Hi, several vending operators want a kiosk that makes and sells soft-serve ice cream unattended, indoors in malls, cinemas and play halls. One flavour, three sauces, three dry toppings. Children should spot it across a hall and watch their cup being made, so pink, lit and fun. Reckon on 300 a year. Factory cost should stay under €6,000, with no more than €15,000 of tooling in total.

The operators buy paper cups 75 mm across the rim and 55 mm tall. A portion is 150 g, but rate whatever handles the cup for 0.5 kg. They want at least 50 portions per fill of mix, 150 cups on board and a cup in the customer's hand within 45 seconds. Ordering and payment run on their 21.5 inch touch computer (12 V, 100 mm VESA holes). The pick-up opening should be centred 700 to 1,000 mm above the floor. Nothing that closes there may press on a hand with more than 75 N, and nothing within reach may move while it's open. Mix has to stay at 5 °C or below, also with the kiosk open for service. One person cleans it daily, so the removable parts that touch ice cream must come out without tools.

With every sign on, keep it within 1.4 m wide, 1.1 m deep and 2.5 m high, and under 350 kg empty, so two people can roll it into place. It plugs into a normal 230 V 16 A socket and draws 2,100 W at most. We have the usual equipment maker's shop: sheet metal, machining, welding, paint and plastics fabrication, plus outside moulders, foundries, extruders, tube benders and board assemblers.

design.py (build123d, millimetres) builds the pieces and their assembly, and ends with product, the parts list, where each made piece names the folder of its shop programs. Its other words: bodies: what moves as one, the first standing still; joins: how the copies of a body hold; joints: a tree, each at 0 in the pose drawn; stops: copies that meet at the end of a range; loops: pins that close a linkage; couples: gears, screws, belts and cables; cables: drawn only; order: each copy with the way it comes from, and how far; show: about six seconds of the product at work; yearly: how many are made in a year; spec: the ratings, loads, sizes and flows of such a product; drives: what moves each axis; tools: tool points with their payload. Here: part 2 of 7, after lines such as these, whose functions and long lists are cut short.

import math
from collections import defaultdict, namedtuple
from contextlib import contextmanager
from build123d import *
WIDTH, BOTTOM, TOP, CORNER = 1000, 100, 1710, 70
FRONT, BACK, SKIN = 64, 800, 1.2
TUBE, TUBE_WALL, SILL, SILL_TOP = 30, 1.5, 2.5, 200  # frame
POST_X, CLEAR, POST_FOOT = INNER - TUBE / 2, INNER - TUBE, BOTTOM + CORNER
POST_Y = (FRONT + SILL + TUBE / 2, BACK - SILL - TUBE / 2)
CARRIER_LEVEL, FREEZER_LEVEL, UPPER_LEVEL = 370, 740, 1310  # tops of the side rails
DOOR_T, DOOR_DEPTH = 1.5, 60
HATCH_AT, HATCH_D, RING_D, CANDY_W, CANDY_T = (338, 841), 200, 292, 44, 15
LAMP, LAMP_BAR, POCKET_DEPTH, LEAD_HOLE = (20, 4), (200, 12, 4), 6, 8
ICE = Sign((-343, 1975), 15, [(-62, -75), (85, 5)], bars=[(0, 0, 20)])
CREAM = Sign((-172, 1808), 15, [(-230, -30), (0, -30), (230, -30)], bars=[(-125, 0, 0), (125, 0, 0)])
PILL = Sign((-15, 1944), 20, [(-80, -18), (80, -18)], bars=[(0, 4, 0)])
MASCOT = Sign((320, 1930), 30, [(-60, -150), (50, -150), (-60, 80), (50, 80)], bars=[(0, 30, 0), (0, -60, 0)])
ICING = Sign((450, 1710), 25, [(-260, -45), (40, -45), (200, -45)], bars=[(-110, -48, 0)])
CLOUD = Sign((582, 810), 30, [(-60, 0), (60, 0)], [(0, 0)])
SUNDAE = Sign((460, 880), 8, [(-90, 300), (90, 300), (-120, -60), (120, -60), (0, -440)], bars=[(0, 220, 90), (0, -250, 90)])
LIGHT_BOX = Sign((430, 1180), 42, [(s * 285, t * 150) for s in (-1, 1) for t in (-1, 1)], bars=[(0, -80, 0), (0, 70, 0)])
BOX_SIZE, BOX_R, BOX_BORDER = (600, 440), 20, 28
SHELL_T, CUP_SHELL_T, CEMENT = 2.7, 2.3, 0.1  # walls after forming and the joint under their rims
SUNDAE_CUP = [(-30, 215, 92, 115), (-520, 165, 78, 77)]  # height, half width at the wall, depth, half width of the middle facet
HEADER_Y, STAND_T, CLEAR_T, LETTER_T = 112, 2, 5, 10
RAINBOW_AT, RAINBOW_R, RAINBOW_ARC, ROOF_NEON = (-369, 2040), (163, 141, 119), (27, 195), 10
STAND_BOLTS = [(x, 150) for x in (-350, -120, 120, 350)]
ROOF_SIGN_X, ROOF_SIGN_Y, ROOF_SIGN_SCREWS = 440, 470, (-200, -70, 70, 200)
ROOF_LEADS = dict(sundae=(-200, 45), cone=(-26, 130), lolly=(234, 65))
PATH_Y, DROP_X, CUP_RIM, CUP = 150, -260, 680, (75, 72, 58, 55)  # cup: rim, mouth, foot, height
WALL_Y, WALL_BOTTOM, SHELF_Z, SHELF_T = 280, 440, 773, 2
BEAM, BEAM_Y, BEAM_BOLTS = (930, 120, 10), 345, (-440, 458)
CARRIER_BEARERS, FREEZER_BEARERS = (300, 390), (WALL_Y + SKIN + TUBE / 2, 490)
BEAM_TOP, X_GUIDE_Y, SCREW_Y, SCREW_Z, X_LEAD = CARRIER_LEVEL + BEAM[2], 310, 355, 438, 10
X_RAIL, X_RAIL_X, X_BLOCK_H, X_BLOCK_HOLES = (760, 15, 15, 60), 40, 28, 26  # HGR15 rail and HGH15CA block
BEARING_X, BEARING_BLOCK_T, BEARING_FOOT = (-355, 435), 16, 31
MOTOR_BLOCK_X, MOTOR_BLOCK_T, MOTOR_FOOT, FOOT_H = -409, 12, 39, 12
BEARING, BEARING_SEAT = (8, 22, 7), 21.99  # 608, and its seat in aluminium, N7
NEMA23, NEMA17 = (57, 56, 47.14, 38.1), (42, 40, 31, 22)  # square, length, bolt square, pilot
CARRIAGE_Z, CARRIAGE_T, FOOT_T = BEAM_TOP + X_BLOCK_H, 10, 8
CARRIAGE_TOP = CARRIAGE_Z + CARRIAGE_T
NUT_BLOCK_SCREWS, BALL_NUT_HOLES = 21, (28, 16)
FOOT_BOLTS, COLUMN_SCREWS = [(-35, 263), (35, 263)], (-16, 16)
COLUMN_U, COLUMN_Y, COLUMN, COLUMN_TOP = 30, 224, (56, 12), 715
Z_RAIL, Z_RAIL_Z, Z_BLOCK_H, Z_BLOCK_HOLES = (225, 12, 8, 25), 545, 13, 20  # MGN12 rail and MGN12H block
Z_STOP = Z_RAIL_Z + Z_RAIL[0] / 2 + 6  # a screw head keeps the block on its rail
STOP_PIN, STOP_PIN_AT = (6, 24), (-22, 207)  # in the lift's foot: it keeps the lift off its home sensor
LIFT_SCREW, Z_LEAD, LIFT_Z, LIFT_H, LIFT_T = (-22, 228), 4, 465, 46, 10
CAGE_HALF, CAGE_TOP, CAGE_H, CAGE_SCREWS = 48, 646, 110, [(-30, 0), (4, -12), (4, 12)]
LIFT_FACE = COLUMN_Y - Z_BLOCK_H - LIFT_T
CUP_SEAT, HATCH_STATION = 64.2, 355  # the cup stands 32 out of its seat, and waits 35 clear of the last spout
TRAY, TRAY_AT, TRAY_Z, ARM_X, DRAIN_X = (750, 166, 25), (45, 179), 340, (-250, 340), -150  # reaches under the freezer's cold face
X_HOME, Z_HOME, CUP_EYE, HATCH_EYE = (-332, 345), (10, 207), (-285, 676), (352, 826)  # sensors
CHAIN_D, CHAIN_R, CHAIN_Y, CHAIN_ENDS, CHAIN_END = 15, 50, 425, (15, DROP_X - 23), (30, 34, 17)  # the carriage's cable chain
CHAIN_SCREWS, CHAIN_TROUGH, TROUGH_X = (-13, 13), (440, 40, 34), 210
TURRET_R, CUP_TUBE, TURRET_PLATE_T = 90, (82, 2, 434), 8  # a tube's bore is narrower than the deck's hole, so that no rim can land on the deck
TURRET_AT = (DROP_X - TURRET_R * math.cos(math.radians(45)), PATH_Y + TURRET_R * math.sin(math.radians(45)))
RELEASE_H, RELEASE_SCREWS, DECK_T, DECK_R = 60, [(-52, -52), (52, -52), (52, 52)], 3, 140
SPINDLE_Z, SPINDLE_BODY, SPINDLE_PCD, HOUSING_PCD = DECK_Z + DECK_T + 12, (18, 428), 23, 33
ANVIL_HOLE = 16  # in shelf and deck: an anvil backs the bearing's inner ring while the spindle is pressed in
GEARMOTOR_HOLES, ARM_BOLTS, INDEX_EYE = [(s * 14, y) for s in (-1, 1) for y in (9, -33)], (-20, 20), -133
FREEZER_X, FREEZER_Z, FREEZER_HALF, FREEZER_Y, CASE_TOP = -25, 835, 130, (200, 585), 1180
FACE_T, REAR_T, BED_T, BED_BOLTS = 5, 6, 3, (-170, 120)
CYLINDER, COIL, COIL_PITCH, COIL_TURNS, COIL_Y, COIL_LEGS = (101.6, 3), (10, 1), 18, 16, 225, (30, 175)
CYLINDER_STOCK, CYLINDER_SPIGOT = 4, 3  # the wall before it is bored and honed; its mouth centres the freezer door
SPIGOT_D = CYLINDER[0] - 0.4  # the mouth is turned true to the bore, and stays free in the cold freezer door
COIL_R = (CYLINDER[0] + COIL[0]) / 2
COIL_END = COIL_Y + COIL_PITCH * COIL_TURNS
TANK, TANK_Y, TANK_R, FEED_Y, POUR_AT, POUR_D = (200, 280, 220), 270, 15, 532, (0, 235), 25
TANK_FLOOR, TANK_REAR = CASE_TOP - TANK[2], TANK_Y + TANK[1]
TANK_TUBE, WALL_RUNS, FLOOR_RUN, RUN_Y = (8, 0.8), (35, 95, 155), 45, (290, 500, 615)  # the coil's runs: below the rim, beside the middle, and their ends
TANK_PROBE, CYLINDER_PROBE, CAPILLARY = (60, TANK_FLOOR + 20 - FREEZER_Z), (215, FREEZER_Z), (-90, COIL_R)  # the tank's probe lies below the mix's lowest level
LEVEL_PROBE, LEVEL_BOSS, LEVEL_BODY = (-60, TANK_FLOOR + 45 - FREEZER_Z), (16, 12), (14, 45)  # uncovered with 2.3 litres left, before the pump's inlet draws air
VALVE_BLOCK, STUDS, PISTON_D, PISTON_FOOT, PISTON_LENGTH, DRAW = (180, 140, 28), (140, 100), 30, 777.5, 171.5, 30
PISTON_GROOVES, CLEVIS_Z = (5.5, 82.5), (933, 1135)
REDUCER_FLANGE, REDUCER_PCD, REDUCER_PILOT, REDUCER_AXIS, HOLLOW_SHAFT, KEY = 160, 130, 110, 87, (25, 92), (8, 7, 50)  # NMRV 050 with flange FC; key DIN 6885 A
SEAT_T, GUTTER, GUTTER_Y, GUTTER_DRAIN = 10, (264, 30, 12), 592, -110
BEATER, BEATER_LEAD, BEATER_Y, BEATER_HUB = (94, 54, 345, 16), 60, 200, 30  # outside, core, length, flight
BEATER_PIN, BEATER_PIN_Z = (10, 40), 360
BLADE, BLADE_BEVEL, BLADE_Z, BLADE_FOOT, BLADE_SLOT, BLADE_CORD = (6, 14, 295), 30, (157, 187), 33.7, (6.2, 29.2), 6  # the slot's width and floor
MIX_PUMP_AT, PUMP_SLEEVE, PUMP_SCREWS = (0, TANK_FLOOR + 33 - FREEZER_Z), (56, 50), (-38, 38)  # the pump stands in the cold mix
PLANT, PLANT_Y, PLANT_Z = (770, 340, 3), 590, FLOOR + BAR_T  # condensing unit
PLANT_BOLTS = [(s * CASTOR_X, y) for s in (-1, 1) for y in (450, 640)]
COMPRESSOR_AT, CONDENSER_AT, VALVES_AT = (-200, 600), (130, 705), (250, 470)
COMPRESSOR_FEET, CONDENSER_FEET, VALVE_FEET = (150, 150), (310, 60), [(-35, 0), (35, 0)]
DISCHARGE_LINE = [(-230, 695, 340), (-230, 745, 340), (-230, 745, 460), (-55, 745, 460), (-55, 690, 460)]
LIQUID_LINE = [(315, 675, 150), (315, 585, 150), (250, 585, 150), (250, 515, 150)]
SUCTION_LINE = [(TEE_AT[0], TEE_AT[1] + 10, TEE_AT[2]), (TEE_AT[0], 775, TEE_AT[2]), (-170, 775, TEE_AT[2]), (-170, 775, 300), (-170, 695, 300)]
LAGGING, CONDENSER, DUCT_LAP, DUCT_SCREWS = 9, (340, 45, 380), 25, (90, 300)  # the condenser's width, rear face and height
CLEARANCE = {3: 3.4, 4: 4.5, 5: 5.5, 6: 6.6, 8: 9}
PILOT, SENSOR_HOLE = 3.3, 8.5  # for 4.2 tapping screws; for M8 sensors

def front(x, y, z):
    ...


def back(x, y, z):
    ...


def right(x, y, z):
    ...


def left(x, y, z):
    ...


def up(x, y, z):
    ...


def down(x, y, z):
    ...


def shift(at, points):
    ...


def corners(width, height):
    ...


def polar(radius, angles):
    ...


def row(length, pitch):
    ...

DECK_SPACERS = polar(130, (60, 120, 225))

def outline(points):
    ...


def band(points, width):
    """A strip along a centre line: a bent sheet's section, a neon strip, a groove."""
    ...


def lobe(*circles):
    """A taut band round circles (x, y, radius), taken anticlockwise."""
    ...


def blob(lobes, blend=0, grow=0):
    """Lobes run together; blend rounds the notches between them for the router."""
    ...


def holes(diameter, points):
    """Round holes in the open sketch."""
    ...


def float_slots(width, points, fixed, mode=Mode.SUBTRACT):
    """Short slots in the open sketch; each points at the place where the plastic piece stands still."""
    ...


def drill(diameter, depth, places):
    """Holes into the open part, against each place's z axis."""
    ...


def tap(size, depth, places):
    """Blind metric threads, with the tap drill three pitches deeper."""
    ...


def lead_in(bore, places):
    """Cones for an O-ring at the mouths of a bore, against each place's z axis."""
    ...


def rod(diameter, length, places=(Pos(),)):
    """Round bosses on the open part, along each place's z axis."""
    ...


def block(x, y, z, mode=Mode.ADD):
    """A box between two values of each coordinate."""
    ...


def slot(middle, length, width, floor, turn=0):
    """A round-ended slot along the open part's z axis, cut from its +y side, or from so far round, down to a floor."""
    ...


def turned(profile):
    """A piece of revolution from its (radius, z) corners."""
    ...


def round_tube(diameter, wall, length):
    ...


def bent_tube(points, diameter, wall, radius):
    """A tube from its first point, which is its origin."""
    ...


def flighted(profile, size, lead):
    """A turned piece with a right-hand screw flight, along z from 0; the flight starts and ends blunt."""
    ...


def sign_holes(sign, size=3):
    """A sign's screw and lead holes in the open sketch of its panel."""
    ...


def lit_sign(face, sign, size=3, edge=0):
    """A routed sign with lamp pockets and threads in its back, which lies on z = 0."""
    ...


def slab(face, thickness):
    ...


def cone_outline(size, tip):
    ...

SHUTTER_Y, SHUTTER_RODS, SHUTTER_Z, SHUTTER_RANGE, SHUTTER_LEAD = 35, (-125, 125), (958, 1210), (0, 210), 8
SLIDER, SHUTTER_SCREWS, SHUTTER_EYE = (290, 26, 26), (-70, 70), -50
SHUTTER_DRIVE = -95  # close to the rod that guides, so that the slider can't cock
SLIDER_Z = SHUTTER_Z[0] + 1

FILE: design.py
SHUTTER_HALF, SHUTTER_T, SHUTTER_LIP = 112, 4, (190, 8)  # the lip is soft
CURTAIN, CURTAIN_X, CURTAIN_AT, CURTAIN_SCREWS, CURTAIN_T = (16, 170, 12), 130, (32, 835), (-79, 79), 3  # its beams cross the hatch just behind the shutter
SHUT_SWITCH, SHUT_SWITCH_Z, SHUT_SWITCH_SCREWS, HUB_AT = (20, 28, 12), 936, (-8, 8), (100, 1000)


def make_shutter():
    half, top = SHUTTER_HALF, SLIDER_Z + SLIDER[2] - HATCH_AT[1]
    with BuildPart() as part:
        with BuildSketch():
            add(outline([(-half, -half, 15), (half, -half, 15), (half, top, 3), (-half, top, 3)]))
            holes(CLEARANCE[4], [(x, top - SLIDER[2] / 2) for x in SHUTTER_SCREWS])
        extrude(amount=SHUTTER_T)
    return part.part


def make_shutter_slider():
    with BuildPart() as part:
        with BuildSketch():
            RectangleRounded(*SLIDER[:2], 3)
            holes(8.1, [(SHUTTER_RODS[0], 0)])
            float_slots(8.8, [(SHUTTER_RODS[1], 0)], (SHUTTER_RODS[0], 0))  # floats on its rod
            holes(10.5, [(SHUTTER_DRIVE, 0)])
        extrude(amount=SLIDER[2])
        tap(3, 8, [up(SHUTTER_DRIVE + x, 0, SLIDER[2]) for x in (-8, 8)])
        tap(4, 10, [front(x, -SLIDER[1] / 2, SLIDER[2] / 2) for x in SHUTTER_SCREWS])
    return part.part


def make_shutter_bridge():  # NEMA 17
    with BuildPart() as part:
        with BuildSketch():
            add(outline([(-138, DOOR_T - SHUTTER_Y), (138, DOOR_T - SHUTTER_Y), (138, 23, 5), (-138, 23, 5)]))
            holes(8.2, [(x, 0) for x in SHUTTER_RODS])
            holes(NEMA17[3] + 0.3, [(SHUTTER_DRIVE, 0)])
            holes(CLEARANCE[3], shift((SHUTTER_DRIVE, 0), corners(NEMA17[2], NEMA17[2])))
            holes(SENSOR_HOLE, [(SHUTTER_EYE, 0)])
        extrude(amount=4)
    return part.part


def make_shutter_hook():  # backs the shut shutter's lower edge against a push
    return slab(outline([(DOOR_T, -29), (31, -29, 3), (31, -1), (27, -1), (23, -7), (23, -21), (16.5, -21), (16.5, -2), (DOOR_T, -2)]), 6)


def make_curtain_bracket():
    y, z = CURTAIN_AT
    foot, root, top = z - CURTAIN[1] / 2 - 5, 885, SHUT_SWITCH_Z + SHUT_SWITCH[1] / 2
    with BuildPart() as part:
        with BuildSketch():
            add(outline([(DOOR_T, root), (y - 10, root, 6), (y - 10, foot, 3), (y + 10, foot, 3), (y + 10, top, 3), (DOOR_T, top)]))
            holes(3, [(y, z + dz) for dz in CURTAIN_SCREWS] + [(y, SHUT_SWITCH_Z + dz) for dz in SHUT_SWITCH_SCREWS])
        extrude(amount=CURTAIN_T)
    return part.part


def make_rod_bracket():  # the shutter passes between its arms
    arm = [(SHUTTER_RODS[1] - 10, -23, 4), (SHUTTER_RODS[1] - 10, 10, 9), (SHUTTER_RODS[1] + 10, 10, 9), (SHUTTER_RODS[1] + 10, DOOR_T - SHUTTER_Y)]
    with BuildPart() as part:
        with BuildSketch():
            add(outline(arm + [(-p[0], *p[1:]) for p in arm[::-1]]))
            holes(CLEARANCE[4], [(x, 0) for x in SHUTTER_RODS])
        extrude(amount=4)
    return part.part


ROD_LENGTH = SHUTTER_Z[1] + 8 - SHUTTER_Z[0]


def make_shutter_rod():
    with BuildPart() as part:
        rod(8, ROD_LENGTH)
        tap(4, 8, [down(0, 0, 0)])
    return part.part


# ==== Header and roof signs
HEADER_SIGNS = [ICE, CREAM, PILL, MASCOT]
ROOF_BRACKET_BOLTS = [(s * (ROOF_SIGN_X - 22), ROOF_SIGN_Y + y) for s in (-1, 1) for y in (-200, 200)]


def make_header_stand():
    with BuildPart() as part:
        extrude(Plane.YZ * band([(HEADER_Y + 1, 2070), (HEADER_Y + 1, TOP + 1, 3), (HEADER_Y + 60, TOP + 1)], STAND_T), 420, both=True)
        with BuildSketch(Plane.XZ):
            add(outline([(-420, TOP), (420, TOP), (420, TOP + 12), (402, TOP + 30), (402, 2040, 20), (235, 2060, 20), (150, 1950), (-150, 1950), (-235, 2030, 20), (-420, 1965, 15)]))
            for sign in HEADER_SIGNS:
                sign_holes(sign, 4)
        extrude(amount=-200, mode=Mode.INTERSECT)
        drill(CLEARANCE[6], STAND_T, [up(x, y, TOP + STAND_T) for x, y in STAND_BOLTS])
    return part.part


BACKING_SCREWS = shift(ICE.at, ICE.screws) + shift(CREAM.at, CREAM.screws[:1])
RAINBOW_LEADS = [shift(RAINBOW_AT, polar(r, [RAINBOW_ARC[1] - 5]))[0] for r in RAINBOW_R]


def make_rainbow_backing():
    clouds = [(-535, 1905, 32), (-520, 1952, 35), (-488, 1878, 38), (-165, 2088, 36), (-148, 2040, 34), (-162, 1990, 36), (-212, 2090, 35)]
    with BuildPart() as part:
        with BuildSketch():
            add(blob([[(*RAINBOW_AT, 177)], [(-410, 1727, 10), (-215, 1727, 10), (-195, 1980, 10), (-500, 1930, 10)]] + [[c] for c in clouds]))
            holes(CLEARANCE[4], BACKING_SCREWS)
            holes(5, RAINBOW_LEADS)
            holes(LEAD_HOLE, shift(ICE.at, ICE.bars) + shift(CREAM.at, CREAM.bars[:1]))
        extrude(amount=CLEAR_T)
    return part.part


def make_ice_plaque():
    return lit_sign(blob([[(-108, -2, 35), (-66, -70, 31)], [(0, -8, 69)], [(68, 70, 32), (88, 2, 32), (140, 20, 32), (116, 88, 32)]], 3.5), ICE, 4)


def make_cream_plaque():  # opal acrylic, lit from behind, like all the routed signs
    feet = [[(x, -38, 34)] for x in (-148, -84, 66, 130, 200, 260)]
    return lit_sign(blob([[(-226, -4, 68)], [(-155, 38, 30), (-155, -25, 30), (262, -25, 30), (262, 42, 30)], [(-28, -40, 32), (22, -40, 32)]] + feet, 3.5), CREAM, 4)


def make_pill_sign():
    return lit_sign(lobe((-94, 0, 29), (94, 0, 29)), PILL, 4)


def make_letter_i():
    return slab(lobe((0, 36, 26), (0, -38, 22)), LETTER_T)


def make_letter_c():
    with BuildPart() as part:
        with BuildSketch():
            SlotOverall(116, 104, rotation=90)
            add(lobe((4, 2, 11), (60, -2, 3)), mode=Mode.SUBTRACT)
        extrude(amount=LETTER_T)
    return part.part


def make_letter_e():
    with BuildPart() as part:
        with BuildSketch():
            RectangleRounded(96, 114, 20)
            with Locations((28, -19), (28, 19)):
                SlotOverall(72, 8, mode=Mode.SUBTRACT)
        extrude(amount=LETTER_T)
    return part.part


def make_letter_r():
    with BuildPart() as part:
        with BuildSketch():
            add(blob([[(-30, 37, 21), (-32, -37, 21)], [(-15, 24, 33), (15, 24, 33)], [(5, -5, 20), (32, -38, 20)]]))
            holes(14, [(2, 24)])
        extrude(amount=LETTER_T)
    return part.part


def make_letter_a():
    with BuildPart() as part:
        with BuildSketch():
            add(blob([[(0, 36, 23), (-32, -38, 20)], [(0, 30, 23), (32, -38, 20)], [(-25, -24, 14), (25, -24, 14)]]))
            holes(13, [(0, 0)])
        extrude(amount=LETTER_T)
    return part.part


def make_letter_m():
    return slab(blob([[(s * 39, 38, 22), (s * 44, -38, 20)] for s in (-1, 1)] + [[(s * 30, 36, 19), (s, -20, 16)] for s in (-1, 1)]), LETTER_T)


MASCOT_LOBES = [[(0, 0, 128)], [(-62, 165, 78)], [(-135, 230, 17), (-100, 200, 17)], [(-92, 250, 17), (-80, 215, 17)], [(-52, 265, 16), (-58, 220, 18)],
                [(48, 150, 45), (30, 90, 45)], [(135, 158, 19), (100, 110, 42)], [(168, 75, 50), (90, 60, 50)], [(166, -5, 56)], [(122, -80, 52)],
                [(-132, -35, 50)], [(-152, -155, 22), (-100, -172, 16)],
                [(-105, -80, 55), (-100, -203, 14), (80, -203, 14), (72, -160, 25), (20, -90, 50)]]
MASCOT_SHOULDER = [(-160, 35, 48), (-100, 72, 47)]  # two lobes on the face, run into one on the box
MASCOT_FLOOR = 10


def make_mascot_box():
    with BuildPart() as part:
        extrude(blob(MASCOT_LOBES + [MASCOT_SHOULDER], 4.5), MASCOT.thick, dir=(0, 0, 1))
        pocket = outline([(-75, -180, 15), (65, -180, 15), (55, -100, 15), (150, -65, 30), (195, 90, 40), (20, 130, 15), (-20, 220, 40), (-125, 190, 40), (-90, 90, 15), (-180, 45, 25), (-145, -70, 30), (-100, -110, 30)])
        extrude(Pos(0, 0, MASCOT_FLOOR) * pocket, MASCOT.thick, dir=(0, 0, 1), mode=Mode.SUBTRACT)
        drill(4, MASCOT_FLOOR, [down(x, y, 0) for x, y in MASCOT.screws])
        drill(LEAD_HOLE, MASCOT_FLOOR, [down(x, y, 0) for x, y, _ in MASCOT.bars])
    return part.part


def make_mascot_face():
    return slab(blob(MASCOT_LOBES + [[circle] for circle in MASCOT_SHOULDER], grow=-5), 3)


def make_roof_sign_plate():
    shapes = [[(-210, 190, 85)], [(-150, 215, 25), (-100, 265, 28)], [(45, 190, 88)], [(240, 175, 80), (222, 245, 35)], [(-295, 16, 10), (315, 16, 10), (305, 125, 10), (-295, 125, 10)]]
    with BuildPart() as part:
        with BuildSketch():
            add(blob(shapes))
            holes(CLEARANCE[4], [(y, 20) for y in ROOF_SIGN_SCREWS])
            holes(5, ROOF_LEADS.values())
        extrude(amount=CLEAR_T)
    return part.part


def make_roof_bracket():
    with BuildPart() as part:
        extrude(Plane.XZ * band([(-38, 1), (-1, 1, 3), (-1, 32)], 2), 290, both=True)
        drill(CLEARANCE[6], 2, [up(x - ROOF_SIGN_X, y - ROOF_SIGN_Y, 2) for x, y in ROOF_BRACKET_BOLTS if x > 0])
        drill(CLEARANCE[4], 2, [right(0, y, 20) for y in ROOF_SIGN_SCREWS])
    return part.part


# ==== Side signs
def mirrored(sign):
    """A sign of the left side, as seen from the left."""
    flip = lambda points: [(-p[0], *p[1:]) for p in points]
    return sign._replace(screws=flip(sign.screws), lamps=flip(sign.lamps), bars=flip(sign.bars))


def icing(hand):
    drips = [(-335, -1, 14), (-325, -70, 40), (-250, -120, 50), (-160, -70, 40), (-60, -108, 70), (25, -70, 30), (70, -150, 55), (205, -160, 60), (235, -62, 20), (340, -58, 22), (340, -1, 22)]
    return lit_sign(outline([(hand * y, z, r) for y, z, r in drips]), ICING if hand > 0 else mirrored(ICING), 4, edge=10)


def make_left_icing():
    return icing(-1)


def make_right_icing():
    return icing(1)


CLOUD_LOBES = [[(-40, 0, 58), (40, 0, 58)]] + [[(x, y, 34)] for x, y in ((-86, 0), (-45, 52), (38, 56), (86, 8), (55, -48), (-35, -56))]


def make_cloud_box():
    with BuildPart() as part:
        extrude(blob(CLOUD_LOBES, 4.5), CLOUD.thick, dir=(0, 0, 1))
        with BuildSketch():
            RectangleRounded(90, 90, 25)
        extrude(amount=CLOUD.thick, mode=Mode.SUBTRACT)
        tap(4, 10, [down(x, y, 0) for x, y in CLOUD.screws])
    return part.part


def make_cloud_face():
    return slab(blob(CLOUD_LOBES, grow=-1), 3)


BOX_WALL = [(x * (BOX_SIZE[0] / 2 - 0.75), y * (BOX_SIZE[1] / 2 - 0.75), BOX_R - 0.75) for x, y in ((-1, -1), (1, -1), (1, 1), (-1, 1))]


def make_light_box_wall():
    with BuildPart() as part:
        with BuildSketch():
            add(band([(0, BOX_WALL[1][1]), BOX_WALL[1], BOX_WALL[2], (0, BOX_WALL[2][1])], 1.5))
        extrude(amount=LIGHT_BOX.thick)
    return part.part


def make_light_box_frame():
    with BuildPart() as part:
        with BuildSketch():
            RectangleRounded(*BOX_SIZE, BOX_R)
            RectangleRounded(BOX_SIZE[0] - 2 * BOX_BORDER, BOX_SIZE[1] - 2 * BOX_BORDER, 4, mode=Mode.SUBTRACT)
        extrude(amount=1.5)
    return part.part


def make_light_box_lug():
    wall = BOX_SIZE[0] / 2 - 1.5 - LIGHT_BOX.screws[-1][0]
    with BuildPart() as part:
        with BuildSketch():
            add(outline([(wall, -12), (wall, 12), (-7, 12, 6), (-7, -12, 6)]))
            holes(4, [(0, 0)])
        extrude(amount=4)
    return part.part


def make_light_box_pane():
    with BuildPart() as part:
        with BuildSketch():
            RectangleRounded(BOX_SIZE[0] - 2 * BOX_BORDER + 10, BOX_SIZE[1] - 2 * BOX_BORDER + 20, 5)
        extrude(amount=3)
    return part.part


# The rabbit's rounded forms: centres along each, radius at the foot, height, radius of the crown's edge
RABBIT = [([(-30, 250), (10, 250)], 160, 115, 45), ([(-105, 350), (-110, 460)], 84, 104, 40), ([(85, 320), (88, 368)], 82, 98, 40),
          ([(-160, 80), (140, 80)], 96, 150, 55), ([(-25, 84)], 106, 166, 60), ([(-50, 160), (30, 160)], 52, 184, 28)]
RABBIT_DRAFT = 5


def mound(centres, foot, height, edge):
    with BuildPart() as part:
        extrude(Pos(0, 0, -20) * lobe(*((x, y, foot + 20 * math.tan(math.radians(RABBIT_DRAFT))) for x, y in centres)), height + 20, taper=RABBIT_DRAFT)
        fillet(part.faces().sort_by(Axis.Z)[-1].edges(), edge)
    return part.part


def rabbit_form(wall):
    """The forming tool's shape, or with a wall the shell's outside."""
    with BuildPart() as part:
        for centres, foot, height, edge in RABBIT:
            add(mound(centres, foot + wall, height + wall, edge + wall))
    return part.part


def make_rabbit_shell():
    with BuildPart() as part:
        add(rabbit_form(SHELL_T))
        add(rabbit_form(0), mode=Mode.SUBTRACT)
        split(bisect_by=Plane.XY)
    return part.part


def cup_facets():
    """Outward planes of the sundae cup: middle, front, rear, top and foot."""
    (top, wide, deep, flat), (foot, narrow, shallow, _) = SUNDAE_CUP
    through = lambda a, b, c: Plane(a, x_dir=Vector(b) - Vector(a), z_dir=(Vector(b) - Vector(a)).cross(Vector(c) - Vector(a)))
    return [through((-flat, top, deep), (flat, top, deep), (0, 2 * top - foot, 2 * deep - shallow)),
            through((-wide, top, 0), (-flat, top, deep), (narrow - 2 * wide, 2 * top - foot, 0)),
            through((flat, top, deep), (wide, top, 0), (2 * wide - narrow, 2 * top - foot, 0)),
            Plane((0, top, 0), z_dir=(0, 12, 1)), Plane((0, foot, 0), z_dir=(0, -3, 1))]


def on_facet(k):
    """The middle of one of the sundae cup's three faces, with y along it."""
    spots = [Vector(0, z, depth) if k == 0 else Vector(-(wide + flat) / 2, z, depth / 2) for z, wide, depth, flat in SUNDAE_CUP]
    facet = cup_facets()[k].offset(CUP_SHELL_T)
    top, foot = (spot - facet.z_dir * facet.to_local_coords(spot).Z for spot in spots)
    return Plane((top + foot) / 2, x_dir=(top - foot).cross(facet.z_dir), z_dir=facet.z_dir).location


CUP_LEAD_HOLES = [on_facet(0) * Pos(0, -195), on_facet(1) * Pos(0, -215)]


def cup_leads():
    """Where the leads of the cup's two neon strips pass its back."""
    return [tuple(round(v) for v in (place * Pos(0, 0, -12)).position)[:2] for place in CUP_LEAD_HOLES]


def cup_form(wall):
    with BuildPart() as part:
        block((-300, 300), (-600, 50), (-20, 150))
        for facet in cup_facets():
            split(bisect_by=facet.offset(wall), keep=Keep.BOTTOM)
        fillet([e for e in part.edges() if e.center().Z > -19], 8 + wall)
    return part.part


def make_sundae_cup():
    with BuildPart() as part:
        add(cup_form(CUP_SHELL_T))
        add(cup_form(0), mode=Mode.SUBTRACT)
        split(bisect_by=Plane.XY)
        drill(5, 3, CUP_LEAD_HOLES)
    return part.part


def make_sundae_back():
    (top, wide, *_), (foot, narrow, *_) = SUNDAE_CUP
    cup = [(-wide + 5, top, 12), (-narrow + 5, foot + 5, 12), (narrow - 5, foot + 5, 12), (wide - 5, top, 12)]
    with BuildPart() as part:
        with BuildSketch():
            add(blob([[(x, y, radius + 5) for x, y in centres] for centres, radius, *_ in RABBIT] + [cup]))
            holes(4, SUNDAE.screws)
            holes(LEAD_HOLE, [bar[:2] for bar in SUNDAE.bars] + cup_leads())
        extrude(amount=SUNDAE.thick)
    return part.part


def make_sundae_drip():
    with BuildPart() as part:
        extrude(lobe((0, 55, 45), (0, -55, 38)), 40, dir=(0, 0, 1))
        fillet(part.faces().sort_by(Axis.Z)[-1].edges(), 12)
    return part.part


def make_side_cone_sign():
    return slab(cone_outline(0.5, (25, -330)), 10)


# ==== Carrier
def make_carrier_beam():
    top = BEAM[2]
    with BuildPart() as part:
        block((-BEAM[0] / 2, BEAM[0] / 2), (-BEAM[1] / 2, BEAM[1] / 2), (0, top))
        drill(4, top, [up(X_RAIL_X + x, X_GUIDE_Y - BEAM_Y, top) for x in row(X_RAIL[0], X_RAIL[3])])
        drill(5, top, [up(x, y - BEAM_Y, top) for x, y in BLOCK_FEET])
        drill(CLEARANCE[6], top, [up(x, y - BEAM_Y, top) for x in BEAM_BOLTS for y in CARRIER_BEARERS])
        drill(SENSOR_HOLE, top, [up(X_HOME[0], X_HOME[1] - BEAM_Y, top)])
    return part.part


BLOCK_FEET = [(x, SCREW_Y + s * foot) for s in (-1, 1) for x, foot in (
    (BEARING_X[0] - BEARING_BLOCK_T / 2, BEARING_FOOT), (BEARING_X[1] + BEARING_BLOCK_T / 2, BEARING_FOOT), (MOTOR_BLOCK_X + MOTOR_BLOCK_T / 2, MOTOR_FOOT))]


def pedestal(half, foot):
    """The outline of a block about the ball screw's axis, with a foot at each side."""
    base = BEAM_TOP - SCREW_Z
    side = [(foot + 7, base), (foot + 7, base + FOOT_H), (half, base + FOOT_H, 4.5), (half, half, 5)]
    return outline(side + [(-p[0], *p[1:]) for p in side[::-1]])


def make_bearing_block():  # seat for a 608 bearing
    with BuildPart() as part:
        extrude(pedestal(20, BEARING_FOOT), -BEARING_BLOCK_T)
        drill(BEARING_SEAT, BEARING[2], [up(0, 0, 0)])
        drill(19, BEARING_BLOCK_T, [up(0, 0, 0)])
        chamfer([e for e in part.edges().filter_by(GeomType.CIRCLE).group_by(Axis.Z)[-1] if abs(e.radius - BEARING_SEAT / 2) < 0.01], 0.5)
        drill(CLEARANCE[5], FOOT_H, [back(s * BEARING_FOOT, BEAM_TOP - SCREW_Z + FOOT_H, -BEARING_BLOCK_T / 2) for s in (-1, 1)])
    return part.part


def make_motor_block():  # NEMA 23
    with BuildPart() as part:
        extrude(pedestal(29, MOTOR_FOOT), -MOTOR_BLOCK_T)
        drill(NEMA23[3] + 0.05, MOTOR_BLOCK_T, [up(0, 0, 0)])
        drill(5, MOTOR_BLOCK_T, [up(x, y, 0) for x, y in corners(NEMA23[2], NEMA23[2])])
        drill(CLEARANCE[5], FOOT_H, [back(s * MOTOR_FOOT, BEAM_TOP - SCREW_Z + FOOT_H, -MOTOR_BLOCK_T / 2) for s in (-1, 1)])
    return part.part


def make_carriage():
    tail = CHAIN_Y + CHAIN_END[1] / 2 + 1 - X_GUIDE_Y
    with BuildPart() as part:
        with BuildSketch():
            add(outline([(-60, -58, 5), (60, -58, 5), (60, 74, 5), (-2, 74, 9), (-2, tail, 5), (-60, tail, 5)]))
            holes(4, [(CHAIN_ENDS[1] - DROP_X, CHAIN_Y + y - X_GUIDE_Y) for y in CHAIN_SCREWS])
            holes(CLEARANCE[4], corners(X_BLOCK_HOLES, X_BLOCK_HOLES))
            holes(CLEARANCE[5], [(0, SCREW_Y - X_GUIDE_Y + s * NUT_BLOCK_SCREWS) for s in (-1, 1)])
            holes(5, shift((0, -X_GUIDE_Y), FOOT_BOLTS))
        extrude(amount=CARRIAGE_T)
    return part.part


def make_nut_block():  # for an SFU1210 ball nut
    base = CARRIAGE_TOP - SCREW_Z
    with BuildPart() as part:
        with BuildSketch():
            add(outline([(-27, base), (27, base), (27, 18, 6), (-27, 18, 6)]))
            holes(24.1, [(0, 0)])
            holes(4, corners(*BALL_NUT_HOLES))
        extrude(amount=10, both=True)
        tap(5, 9, [front(s * NUT_BLOCK_SCREWS, base, 0) for s in (-1, 1)])
    return part.part


def make_lift_foot():  # NEMA 17
    with BuildPart() as part:
        with BuildSketch():
            add(outline([(-48, 197, 5), (60, 197, 5), (60, 274, 5), (-48, 274, 5)]))
            holes(CLEARANCE[5], FOOT_BOLTS + [(COLUMN_U + u, COLUMN_Y + COLUMN[1] / 2) for u in COLUMN_SCREWS])
            holes(NEMA17[3] + 0.1, [LIFT_SCREW])
            holes(CLEARANCE[3], shift(LIFT_SCREW, corners(NEMA17[2], NEMA17[2])))
            holes(SENSOR_HOLE, [Z_HOME])
            holes(STOP_PIN[0], [STOP_PIN_AT])
        extrude(amount=FOOT_T)
    return part.part


COLUMN_FOOT = CARRIAGE_TOP + FOOT_T


def make_lift_column():
    half, height = COLUMN[0] / 2, COLUMN_TOP - COLUMN_FOOT
    with BuildPart() as part:
        with BuildSketch():
            add(outline([(-half, 0), (half, 0), (half, height, half), (-half, height, half)]))
            holes(3, [(0, Z_RAIL_Z - COLUMN_FOOT + z) for z in row(Z_RAIL[0], Z_RAIL[3])])
            holes(6, [(0, Z_STOP - COLUMN_FOOT)])
        extrude(amount=-COLUMN[1])
        tap(5, 13, [front(u, 0, -COLUMN[1] / 2) for u in COLUMN_SCREWS])
    return part.part


def make_lift_block():
    u, y = LIFT_SCREW[0], LIFT_SCREW[1] - LIFT_FACE
    with BuildPart() as part:
        with BuildSketch():
            add(outline([(-42, 0), (48, 0), (48, LIFT_T), (u + 14, LIFT_T, 6.5), (u + 14, y + 13, 4), (-42, y + 13, 4)]))
            holes(10.5, [(u, y)])
        extrude(amount=LIFT_H / 2, both=True)
        tap(3, 8, [up(u + s * 8, y, LIFT_H / 2) for s in (-1, 1)])
        guide = [front(COLUMN_U + x, 0, z) for x, z in corners(Z_BLOCK_HOLES, Z_BLOCK_HOLES)]
        drill(CLEARANCE[3], LIFT_T, guide)
        drill(6.5, 3.2, guide)
        tap(4, 9, [front(CAGE_SCREWS[0][0], 0, CAGE_SCREWS[0][1])])
        drill(4, LIFT_T, [front(x, 0, z) for x, z in CAGE_SCREWS[1:]])
    return part.part


def make_cage_back():
    with BuildPart() as part:
        with BuildSketch():
            add(outline([(-CAGE_HALF, -LIFT_H / 2, 5), (CAGE_HALF, -LIFT_H / 2, 5), (CAGE_HALF, CAGE_TOP - LIFT_Z), (-CAGE_HALF, CAGE_TOP - LIFT_Z)]))
            holes(CLEARANCE[4], CAGE_SCREWS)
        extrude(amount=3)
    return part.part


def make_cage_wall():
    side, rear = CAGE_HALF - 0.75, LIFT_FACE - 3 - PATH_Y
    with BuildPart() as part:
        with BuildSketch():
            add(band([(-side, rear), (-side, -side, 2.25), (side, -side, 2.25), (side, rear)], 1.5))
        extrude(amount=-CAGE_H)
        for plane, reach in ((Plane.XZ, CAGE_HALF), (Plane.YZ, CAGE_HALF), (Plane.YZ, -CAGE_HALF)):
            with BuildSketch(plane):
                with Locations((0, -CAGE_H / 2)), GridLocations(0, 50, 1, 2):
                    RectangleRounded(66, 38, 4)
            extrude(amount=reach, mode=Mode.SUBTRACT)
    return part.part


def make_cage_top():
    rear = LIFT_FACE - PATH_Y
    with BuildPart() as part:
        with BuildSketch():
            add(outline([(-CAGE_HALF, -CAGE_HALF, 3), (CAGE_HALF, -CAGE_HALF, 3), (CAGE_HALF, rear), (-CAGE_HALF, rear)]))
            holes(CUP_SEAT, [(0, 0)])
        extrude(amount=2)
    return part.part


def trough(width, height, thickness, radius):
    """Centre line of a U of that outside size and inside radius."""
    side, bend = (width - thickness) / 2, radius + thickness / 2
    return [(-side, height), (-side, thickness / 2, bend), (side, thickness / 2, bend), (side, height)]


def trough_end(width, height, thickness, radius):
    return slab(outline([(-width / 2, height), (-width / 2, 0, radius + thickness), (width / 2, 0, radius + thickness), (width / 2, height)]), thickness)


def make_drip_tray():
    with BuildPart() as part:
        extrude(Plane.YZ * band(trough(*TRAY[1:], 1, 2), 1), TRAY[0] / 2, both=True)
        drill(20, 1, [up(DRAIN_X - TRAY_AT[0], 0, 1)])
    return part.part


def make_drip_tray_end():
    return trough_end(*TRAY[1:], 1, 2)


# ==== Cup dispenser
TUBE_SPOTS = polar(TURRET_R, (-45, 45, 135, 225))
THIRDS = (90, 210, 330)


def make_turret_deck():
    with BuildPart() as part:
        with BuildSketch():
            Circle(DECK_R)
            holes(CUP[0] + 5, TUBE_SPOTS[:1])
            holes(CLEARANCE[5], DECK_SPACERS)
            holes(CLEARANCE[4], polar(HOUSING_PCD / 2, THIRDS))
            holes(ANVIL_HOLE, [(0, 0)])
        extrude(amount=DECK_T)
    return part.part


def make_deck_spacer():
    return round_tube(12, 3, RELEASE_H)


TURRET_HOUSING_PROFILE = [(9.5, 0), (22, 0), (22, 11.5), (21.5, 12), (11.5, 12), (BEARING_SEAT / 2, 11.5), (BEARING_SEAT / 2, 5), (9.5, 5)]


def make_turret_housing():  # seat for a 608 bearing
    with BuildPart() as part:
        add(turned(TURRET_HOUSING_PROFILE))
        drill(4, 12, [up(x, y, 12) for x, y in polar(HOUSING_PCD / 2, THIRDS)])
    return part.part


SPINDLE_TOP = UPPER_LEVEL - 2 - SPINDLE_Z
SPINDLE_PROFILE = [(0, -7), (3.5, -7), (4, -6.5), (4, 0), (6, 0), (6, 2), (7.5, 2), (7.95, 2.5), (7.95, SPINDLE_BODY[0]), (16, SPINDLE_BODY[0]), (16, SPINDLE_BODY[1]),
                   (7.95, SPINDLE_BODY[1]), (7.95, SPINDLE_TOP - 0.5), (7.5, SPINDLE_TOP), (4.025, SPINDLE_TOP), (4.025, SPINDLE_TOP - 16), (0, SPINDLE_TOP - 16)]


def make_turret_spindle():
    with BuildPart() as part:
        add(turned(SPINDLE_PROFILE))
        tap(4, 9, [place(x, y, z) for place, z in zip((down, up), SPINDLE_BODY) for x, y in polar(SPINDLE_PCD / 2 + 0.5, THIRDS)])
        drill(4, 7, [right(8, 0, SPINDLE_TOP - 7)])
    return part.part


def make_turret_plate():
    with BuildPart() as part:
        with BuildSketch():
            fingers = [[(*polar(85, [a])[0], 10), (*polar(-INDEX_EYE, [a])[0], 4)] for a in range(0, 360, 90)]  # one is under the index sensor when a tube is over the release
            add(blob([[(0, 0, 95)]] + [[(x, y, CUP_TUBE[0] / 2 + 8)] for x, y in TUBE_SPOTS] + fingers))
            holes(CUP_TUBE[0] + 0.2, TUBE_SPOTS)
            holes(16.2, [(0, 0)])
            holes(CLEARANCE[4], polar(SPINDLE_PCD / 2 + 0.5, THIRDS))
        extrude(amount=TURRET_PLATE_T)
    return part.part


def make_cup_tube():
    return round_tube(*CUP_TUBE)


def make_turret_arm():
    rail = -POST_X - TURRET_AT[0]
    with BuildPart() as part:
        with BuildSketch():
            add(outline([(rail - 12, -30, 4), (-100, -30, 20), (-50, -21, 20), (20, -21, 8), (20, 21, 8), (-50, 21, 20), (-100, 30, 20), (rail - 12, 30, 4)]))
            holes(CLEARANCE[6], [(rail, y) for y in ARM_BOLTS])
            holes(CLEARANCE[4], [(y, x) for x, y in GEARMOTOR_HOLES])
            holes(10, [(0, 0)])
            holes(SENSOR_HOLE, [(INDEX_EYE, 0)])
        extrude(amount=4)
    return part.part


# ==== Freezer; its plates are drawn about the cylinder's axis
CASE_LOW, CASE_HIGH = FREEZER_LEVEL - FREEZER_Z, CASE_TOP - FREEZER_Z
CASE_Y = (FREEZER_Y[0] + FACE_T, FREEZER_Y[1])
REDUCER_HOLES, REDUCER_Y = polar(REDUCER_PCD / 2, (45, 135, 225, 315)), FREEZER_Y[1] + REAR_T + SEAT_T
SAUCE_PUMP, PUMP_PORTS, UNION = (40, 24, 28, 45), (-10, 10), (16, 18)  # head diameter and depth, motor diameter and length
COIL_WALL, COIL_BEND = (TANK[0] + TANK_TUBE[0]) / 2, TANK_R + 1 + TANK_TUBE[0] / 2
TANK_COIL_ENDS = [(s * COIL_WALL, CASE_HIGH - WALL_RUNS[0]) for s in (-1, 1)]


def pump_holes(at, pump):
    holes(pump[2] + 1, [at])
    holes(4, shift(at, [(-pump[0] / 2 - 6, 0), (pump[0] / 2 + 6, 0)]))

def make_freezer_face():
    with BuildPart() as part:
        with BuildSketch():
            add(outline([(-FREEZER_HALF, CASE_LOW), (FREEZER_HALF, CASE_LOW), (FREEZER_HALF, CASE_HIGH), (-FREEZER_HALF, CASE_HIGH)]))
            holes(CYLINDER[0] + 0.2, [(0, 0)])
            holes(8.2, corners(*STUDS))
        extrude(amount=FACE_T)
    return part.part


def make_freezer_back():
    with BuildPart() as part:
        with BuildSketch():
            add(outline([(-FREEZER_HALF, CASE_LOW), (FREEZER_HALF, CASE_LOW), (FREEZER_HALF, CASE_HIGH + 1.5), (-FREEZER_HALF, CASE_HIGH + 1.5)]))
            holes(CYLINDER[0] + 0.2, [(0, 0)])
            holes(TANK_TUBE[0] + 0.2, TANK_COIL_ENDS)
            holes(6.2, [TANK_PROBE])
            holes(LEVEL_BODY[0] + 0.2, [LEVEL_PROBE])
            holes(LEAD_HOLE, [CAPILLARY])
            holes(PUMP_SLEEVE[0] + 0.2, [MIX_PUMP_AT])
            holes(4, shift(MIX_PUMP_AT, [(x, 0) for x in PUMP_SCREWS]))
        extrude(amount=REAR_T)
    return part.part


def make_drive_seat():  # for the reducer's flange; open below, where the seal housing weeps
    with BuildPart() as part:
        with BuildSketch():
            Circle(REDUCER_FLANGE / 2)
            holes(REDUCER_PILOT + 0.4, [(0, 0)])
            holes(8, REDUCER_HOLES)
            Rectangle(30, REDUCER_FLANGE, align=(Align.CENTER, Align.MAX), mode=Mode.SUBTRACT)
        extrude(amount=SEAT_T)
    return part.part


GUTTER_STUB = (10, 1, 25)


def make_gutter():  # takes what sweats from the freezer's back or weeps past its seal
    with BuildPart() as part:
        extrude(Plane.YZ * band(trough(*GUTTER[1:], 1, 1), 1), GUTTER[0] / 2, both=True)
        drill(GUTTER_STUB[0] + 0.2, 1, [up(GUTTER_DRAIN, 0, 1)])
    return part.part


def make_gutter_end():
    return trough_end(*GUTTER[1:], 1, 1)


def make_gutter_stub():
    return round_tube(*GUTTER_STUB)


def make_freezer_bed():
    side = [(FREEZER_HALF, CASE_Y[0]), (FREEZER_HALF, WALL_Y + 4), (FREEZER_HALF + 27, WALL_Y + 4, 4), (FREEZER_HALF + 27, FREEZER_BEARERS[1] + 15, 4), (FREEZER_HALF, FREEZER_BEARERS[1] + 30), (FREEZER_HALF, CASE_Y[1])]
    with BuildPart() as part:
        with BuildSketch():
            add(outline(side + [(-p[0], *p[1:]) for p in side[::-1]]))
            holes(CLEARANCE[6], [(x - FREEZER_X, y) for x in BED_BOLTS for y in FREEZER_BEARERS])
        extrude(amount=BED_T)
    return part.part


def case_side(hole, at):
    with BuildPart() as part:
        with BuildSketch():
            add(outline([(CASE_Y[0], CASE_LOW + BED_T), (CASE_Y[1], CASE_LOW + BED_T), (CASE_Y[1], CASE_HIGH), (CASE_Y[0], CASE_HIGH)]))
            holes(hole, [at])
        extrude(amount=SKIN)
    return part.part


def make_left_case_side():
    return case_side(6.2, (CYLINDER_PROBE[0], 0))


def make_right_case_side():
    return case_side(COIL[0] + 2, (COIL_END, COIL_R))


TANK_MIDDLE = TANK_Y + TANK[1] / 2


def make_tank_rim():
    with BuildPart() as part:
        with BuildSketch():
            add(outline([(-FREEZER_HALF, FREEZER_Y[0]), (FREEZER_HALF, FREEZER_Y[0]), (FREEZER_HALF, FREEZER_Y[1]), (-FREEZER_HALF, FREEZER_Y[1])]))
            with Locations((0, TANK_MIDDLE)):
                Rectangle(TANK[0] - 2, TANK[1] - 2, mode=Mode.SUBTRACT)
            holes(POUR_D, [POUR_AT])
        extrude(amount=1.5)
    return part.part


def make_mix_tank():  # 12 litres; it drains through the feed tube once the pressure tube is lifted out
    with BuildPart() as part:
        extrude(Plane.XZ * band(trough(TANK[0], TANK[2], 1, TANK_R), 1), TANK[1] / 2 - 1, both=True)
        drill(FEED_TUBE[0] + 0.2, 1, [up(0, FEED_Y - TANK_MIDDLE, 1)])
    return part.part


def make_tank_end():  # its inside fillet weld is ground to R3 and polished
    return trough_end(TANK[0], TANK[2], 1, TANK_R)


def make_tank_back():
    on_back = lambda at: up(at[0], at[1] + FREEZER_Z - TANK_FLOOR, 1)
    with BuildPart() as part:
        add(make_tank_end())
        drill(PUMP_SLEEVE[0] + 0.2, 1, [on_back(MIX_PUMP_AT)])
        drill(CLEARANCE[8], 1, [on_back(LEVEL_PROBE)])
    return part.part


SLEEVE_LENGTH = FREEZER_Y[1] + REAR_T - TANK_REAR + 1
PUMP_SLEEVE_PROFILE = [(PUMP_SLEEVE[1] / 2, 0), (PUMP_SLEEVE[0] / 2, 0), (PUMP_SLEEVE[0] / 2, SLEEVE_LENGTH), (PUMP_SLEEVE[1] / 2 + 1, SLEEVE_LENGTH), (PUMP_SLEEVE[1] / 2, SLEEVE_LENGTH - 3)]


def make_pump_sleeve():
    return turned(PUMP_SLEEVE_PROFILE)


LEVEL_BOSS_PROFILE = [(0, 0), (LEVEL_BOSS[0] / 2, 0), (LEVEL_BOSS[0] / 2, LEVEL_BOSS[1]), (0, LEVEL_BOSS[1])]


def make_level_boss():
    with BuildPart() as part:
        add(turned(LEVEL_BOSS_PROFILE))
        drill(8, LEVEL_BOSS[1], [down(0, 0, 0)])
    return part.part


LID = (TANK[0] + 24, TANK[1] + 16)


def make_tank_lid():
    with BuildPart() as part:
        extrude(Plane.XZ * band(trough(LID[0], 21, 1, 1), 1), LID[1] / 2, both=True)
    return part.part


CYLINDER_Y = (FREEZER_Y[0] - CYLINDER_SPIGOT, FREEZER_Y[1] + REAR_T)


def make_freezing_cylinder():  # bored, and honed after welding
    with BuildPart() as part:
        add(round_tube(*CYLINDER, CYLINDER_Y[1] - CYLINDER_Y[0]))
        with BuildSketch():
            Circle(CYLINDER[0] / 2)
            Circle(SPIGOT_D / 2, mode=Mode.SUBTRACT)
        extrude(amount=CYLINDER_SPIGOT, mode=Mode.SUBTRACT)
        drill(FEED_TUBE[0] + 0.25, 10, [back(0, CYLINDER[0] / 2, FEED_Y - CYLINDER_Y[0])])
    return part.part


FEED_FOOT = FREEZER_Z + CYLINDER[0] / 2 - 2.3
FEED_TUBE = (22, 2, TANK_FLOOR + 1 - FEED_FOOT)  # ends flush with the tank's floor


def make_feed_tube():  # the edges of its lead-in are polished round
    diameter, wall, length = FEED_TUBE
    with BuildPart() as part:
        add(round_tube(*FEED_TUBE))
        lead_in(diameter - 2 * wall, [up(0, 0, length)])
    return part.part


def make_evaporator_coil():
    heading = Vector(0, 1, 0)
    first, last = Vector(COIL_R, 0, 0), Vector(COIL_R, 0, COIL_PITCH * COIL_TURNS)
    turns = [Edge.make_helix(COIL_PITCH, COIL_PITCH, COIL_R, center=(0, 0, k * COIL_PITCH)) for k in range(COIL_TURNS)]
    line = Wire([Edge.make_line(first - heading * COIL_LEGS[0], first), *turns, Edge.make_line(last, last + heading * COIL_LEGS[1])])
    with BuildPart() as part:
        with BuildSketch(Plane(first - heading * COIL_LEGS[0], z_dir=heading)):
            Circle(COIL[0] / 2)
            Circle(COIL[0] / 2 - COIL[1], mode=Mode.SUBTRACT)
        sweep(path=line, clean=False)
    return part.part


def tank_runs(hand):
    """Half of the tank's coil: to and fro down one wall, and on under the floor."""
    near, far, out = RUN_Y
    x, under = hand * COIL_WALL, TANK_FLOOR - TANK_TUBE[0] / 2
    wall = [(x, y, CASE_TOP - drop) for drop, ends in zip(WALL_RUNS, ((out, near), (near, far), (far, near))) for y in ends]
    return wall + [(x, near, under), (hand * FLOOR_RUN, near, under), (hand * FLOOR_RUN, far, under)]


TANK_COIL_LINE = tank_runs(-1) + tank_runs(1)[::-1]


def make_tank_coil():
    return bent_tube(TANK_COIL_LINE, *TANK_TUBE, COIL_BEND)


def make_discharge_line():
    return bent_tube(DISCHARGE_LINE, 8, 0.8, 20)


def make_liquid_line():
    return bent_tube(LIQUID_LINE, 8, 0.8, 20)


def make_suction_line():
    return bent_tube(SUCTION_LINE, 10, 0.8, 25)


def make_plant_plate():
    with BuildPart() as part:
        with BuildSketch():
            RectangleRounded(*PLANT[:2], 8)
            holes(CLEARANCE[6], shift((0, -PLANT_Y), PLANT_BOLTS + PLANT_FEET))
        extrude(amount=PLANT[2])
    return part.part


DUCT_Y = (CONDENSER[1] - DUCT_LAP, POST_Y[1] - TUBE / 2 - 1 - CONDENSER_AT[1], BACK - SILL - 0.5 - CONDENSER_AT[1])  # its front, the frame's cross tube, its end
DUCT_NOTCH, DUCT_TOP = SILL_TOP + 1 - PLANT_Z - PLANT[2], CONDENSER[2] + 1


def make_condenser_duct():  # with the duct side, it leads all of the hot air to the rear grille
    side, (start, tube, end) = CONDENSER[0] / 2 + 0.5, DUCT_Y
    with BuildPart() as part:
        extrude(Plane.XZ.offset(-end) * band([(-side, 1), (-side, DUCT_TOP + 0.5, 1.5), (side + 0.5, DUCT_TOP + 0.5)], 1), end - start, dir=(0, -1, 0))
        block((-2 * side, 0), (tube, end), (0, DUCT_NOTCH), Mode.SUBTRACT)
        drill(CLEARANCE[4], 1, duct_screws(1)[:2])
    return part.part


def make_duct_side():
    start, tube, end = DUCT_Y
    with BuildPart() as part:
        with BuildSketch():
            add(outline([(start, 1), (tube, 1), (tube, DUCT_NOTCH), (end, DUCT_NOTCH), (end, DUCT_TOP), (start, DUCT_TOP)]))
            holes(CLEARANCE[4], [(start + DUCT_LAP / 2, z) for z in DUCT_SCREWS])
        extrude(amount=1)
    return part.part


def duct_screws(proud):
    """Their places on the condenser's sides."""
    return [place(s * (CONDENSER[0] / 2 + proud), CONDENSER[1] - DUCT_LAP / 2, z) for place, s in ((left, -1), (right, 1)) for z in DUCT_SCREWS]


PLANT_FEET = shift(COMPRESSOR_AT, corners(*COMPRESSOR_FEET)) + shift(CONDENSER_AT, corners(*CONDENSER_FEET)) + shift(VALVES_AT, VALVE_FEET)
HOUSING_SPIGOT, HOUSING_R = 4, CYLINDER[0] / 2 - CYLINDER[1] - 0.05
SEAL_HOUSING_PROFILE = [(13, 0), (HOUSING_R - 0.5, 0), (HOUSING_R, 0.5), (HOUSING_R, HOUSING_SPIGOT), (REDUCER_PILOT / 2 - 0.02, HOUSING_SPIGOT), (REDUCER_PILOT / 2 - 0.02, 17.5),
                        (REDUCER_PILOT / 2 - 0.5, 18), (25, 18), (25, 6), (13, 6)]


def make_seal_housing():  # closes the cylinder and centres the reducer on its bore; the shaft's seal runs on its front face
    with BuildPart() as part:
        add(turned(SEAL_HOUSING_PROFILE))
        drill(6, 31, [front(0, -REDUCER_PILOT / 2, 10)])  # weep hole
    return part.part


STUB_HEAD, STUB_PILOT, STUB_SLOT, KEYWAY = (46, 35), (22, 6), 24, (80, 4)  # the keyway's middle and depth
KEY_SLOT = (KEYWAY[0], KEY[2] + 0.1, KEY[0] + 0.02, HOLLOW_SHAFT[0] / 2 - KEYWAY[1])
STUB_Y = REDUCER_Y + REDUCER_AXIS - HOLLOW_SHAFT[1] / 2 - STUB_HEAD[1]
STUB_LENGTH = STUB_HEAD[1] + HOLLOW_SHAFT[1] - 1
STUB_PROFILE = [(STUB_PILOT[0] / 2 + 0.5, 0), (STUB_HEAD[0] / 2, 0), (STUB_HEAD[0] / 2, STUB_HEAD[1]), (12.48, STUB_HEAD[1]), (12.48, STUB_LENGTH - 1), (11.5, STUB_LENGTH),
                (0, STUB_LENGTH), (0, STUB_PILOT[1]), (STUB_PILOT[0] / 2, STUB_PILOT[1]), (STUB_PILOT[0] / 2, 0.5)]


def make_drive_stub():  # keyed into the reducer's 25 H8 hollow shaft; its slot takes the beater shaft's tang and thrust
    with BuildPart() as part:
        add(turned(STUB_PROFILE))
        block((-TANG[0] / 2 - 0.05, TANG[0] / 2 + 0.05), (-STUB_HEAD[0], STUB_HEAD[0]), (0, STUB_SLOT), Mode.SUBTRACT)
        slot(*KEY_SLOT)
        tap(8, 20, [up(0, 0, STUB_LENGTH)])
    return part.part


SHAFT_Y, SHAFT_NOSE, TANG = 185, 12, (16, 19)  # the freezer door stops the shoulder behind the nose, and so keeps the seal pressed
SHAFT_LENGTH = STUB_Y + STUB_SLOT - SHAFT_Y
SEAL_SEAT, SEAL_GROOVE, SEAL_SQUEEZE = BEATER_Y + BEATER[2] + BEATER_HUB - SHAFT_Y, (23, 7.2), 1.5  # the groove's diameter and width
BEATER_SHAFT_PROFILE = [(0, 0), (7, 0), (7.95, 1), (7.95, SHAFT_NOSE), (12.5, SHAFT_NOSE),
                        (12.5, SEAL_SEAT), (SEAL_GROOVE[0] / 2, SEAL_SEAT), (SEAL_GROOVE[0] / 2, SEAL_SEAT + SEAL_GROOVE[1]), (12.5, SEAL_SEAT + SEAL_GROOVE[1]),
                        (12.5, SHAFT_LENGTH - 33), (10.97, SHAFT_LENGTH - 28), (10.97, SHAFT_LENGTH - 1), (10, SHAFT_LENGTH), (0, SHAFT_LENGTH)]


def make_beater_shaft():  # its cone leads the seal on, and its groove holds it
    with BuildPart() as part:
        add(turned(BEATER_SHAFT_PROFILE))
        for side in ((TANG[0] / 2, 15), (-15, -TANG[0] / 2)):
            block(side, (-15, 15), (SHAFT_LENGTH - TANG[1], SHAFT_LENGTH), Mode.SUBTRACT)
        drill(BEATER_PIN[0], 25, [back(0, 12.5, BEATER_Y - SHAFT_Y + BEATER_PIN_Z)])
    return part.part


BEATER_END, BEATER_BORE, HUB_R = BEATER[2] + BEATER_HUB, 25.25, 21.5
BEATER_PROFILE = [(BEATER_BORE / 2, 0), (BEATER[0] / 2, 0), (BEATER[0] / 2, BEATER[2]), (HUB_R, BEATER[2]), (HUB_R, BEATER_END), (BEATER_BORE / 2, BEATER_END)]
BLADE_SLOTS = [(z, BLADE[2] + BLADE_SLOT[0] - 1, *BLADE_SLOT) for z in BLADE_Z]
PIN_SLOT = (BEATER_PIN_Z + 10, BEATER_PIN[0] + 20.2, BEATER_PIN[0] + 0.2, 11)


def make_beater():  # slides off its shaft by hand for washing; the screw's thrust keeps its open slot on the pin
    with BuildPart() as part:
        add(flighted(BEATER_PROFILE, BEATER, BEATER_LEAD))
        for turn, blade_slot in zip((0, 180), BLADE_SLOTS):
            slot(*blade_slot, turn)
            slot(*PIN_SLOT, turn)
    return part.part


BLADE_SECTION = [(-BLADE[0] / 2, 0), (BLADE[0] / 2, 0), (BLADE[0] / 2, BLADE[1] - BLADE[0] * math.tan(math.radians(BLADE_BEVEL))), (-BLADE[0] / 2, BLADE[1])]


def make_scraper_blade():  # floats in the flights; a squeezed cord presses its edge on the cylinder's wall
    with BuildPart() as part:
        extrude(outline(BLADE_SECTION), BLADE[2] / 2, both=True)
    return part.part


PISTON_OFFSET, DOOR_SEAL = FREEZER_Y[0] - PATH_Y, (109, 4)
DOOR_RECESS, PORT = CYLINDER_SPIGOT + 0.8, (18, -38.5)  # the port drains the cylinder
NOZZLE_LIP, NOZZLE_GROOVE, NOZZLE_ROOT, NOZZLE_TOP = 3, 9, 13.5, 13.5  # a thumb screw's tip in the groove holds the nozzle in


def make_freezer_door():
    width, height, wing = VALVE_BLOCK
    with BuildPart() as part:
        with BuildSketch():
            RectangleRounded(width, height, 18)
            holes(CLEARANCE[8], corners(*STUDS))
        extrude(amount=wing)
        block((-26, 26), (-height / 2, height / 2), (wing, PISTON_OFFSET + 25))
        with BuildSketch():
            Circle(DOOR_SEAL[0] / 2 + 5.3)
            Circle(DOOR_SEAL[0] / 2, mode=Mode.SUBTRACT)
        extrude(amount=3.2, mode=Mode.SUBTRACT)
        drill(PISTON_D, height, [back(0, height / 2, PISTON_OFFSET)])
        lead_in(PISTON_D, [back(0, height / 2, PISTON_OFFSET), front(0, -height / 2, PISTON_OFFSET)])  # their edges are polished round
        drill(4, 11, [up(0, NOZZLE_GROOVE - NOZZLE_LIP - height / 2, PISTON_OFFSET + 25)])
        drill(CYLINDER[0] + 0.2, DOOR_RECESS, [down(0, 0, 0)])
        drill(16, DOOR_RECESS + 14, [down(0, 0, 0)])
        drill(PORT[0], PISTON_OFFSET, [down(0, PORT[1], 0)])
    return part.part


PISTON_PROFILE = [(0, 0), (14.2, 0), (14.9, 1.5), *(corner for z in PISTON_GROOVES for corner in ((14.9, z - 2), (12.5, z - 2), (12.5, z + 2), (14.9, z + 2))),
                  (14.9, PISTON_LENGTH), (10.1, PISTON_LENGTH), (10.1, PISTON_LENGTH - 28), (0, PISTON_LENGTH - 28)]
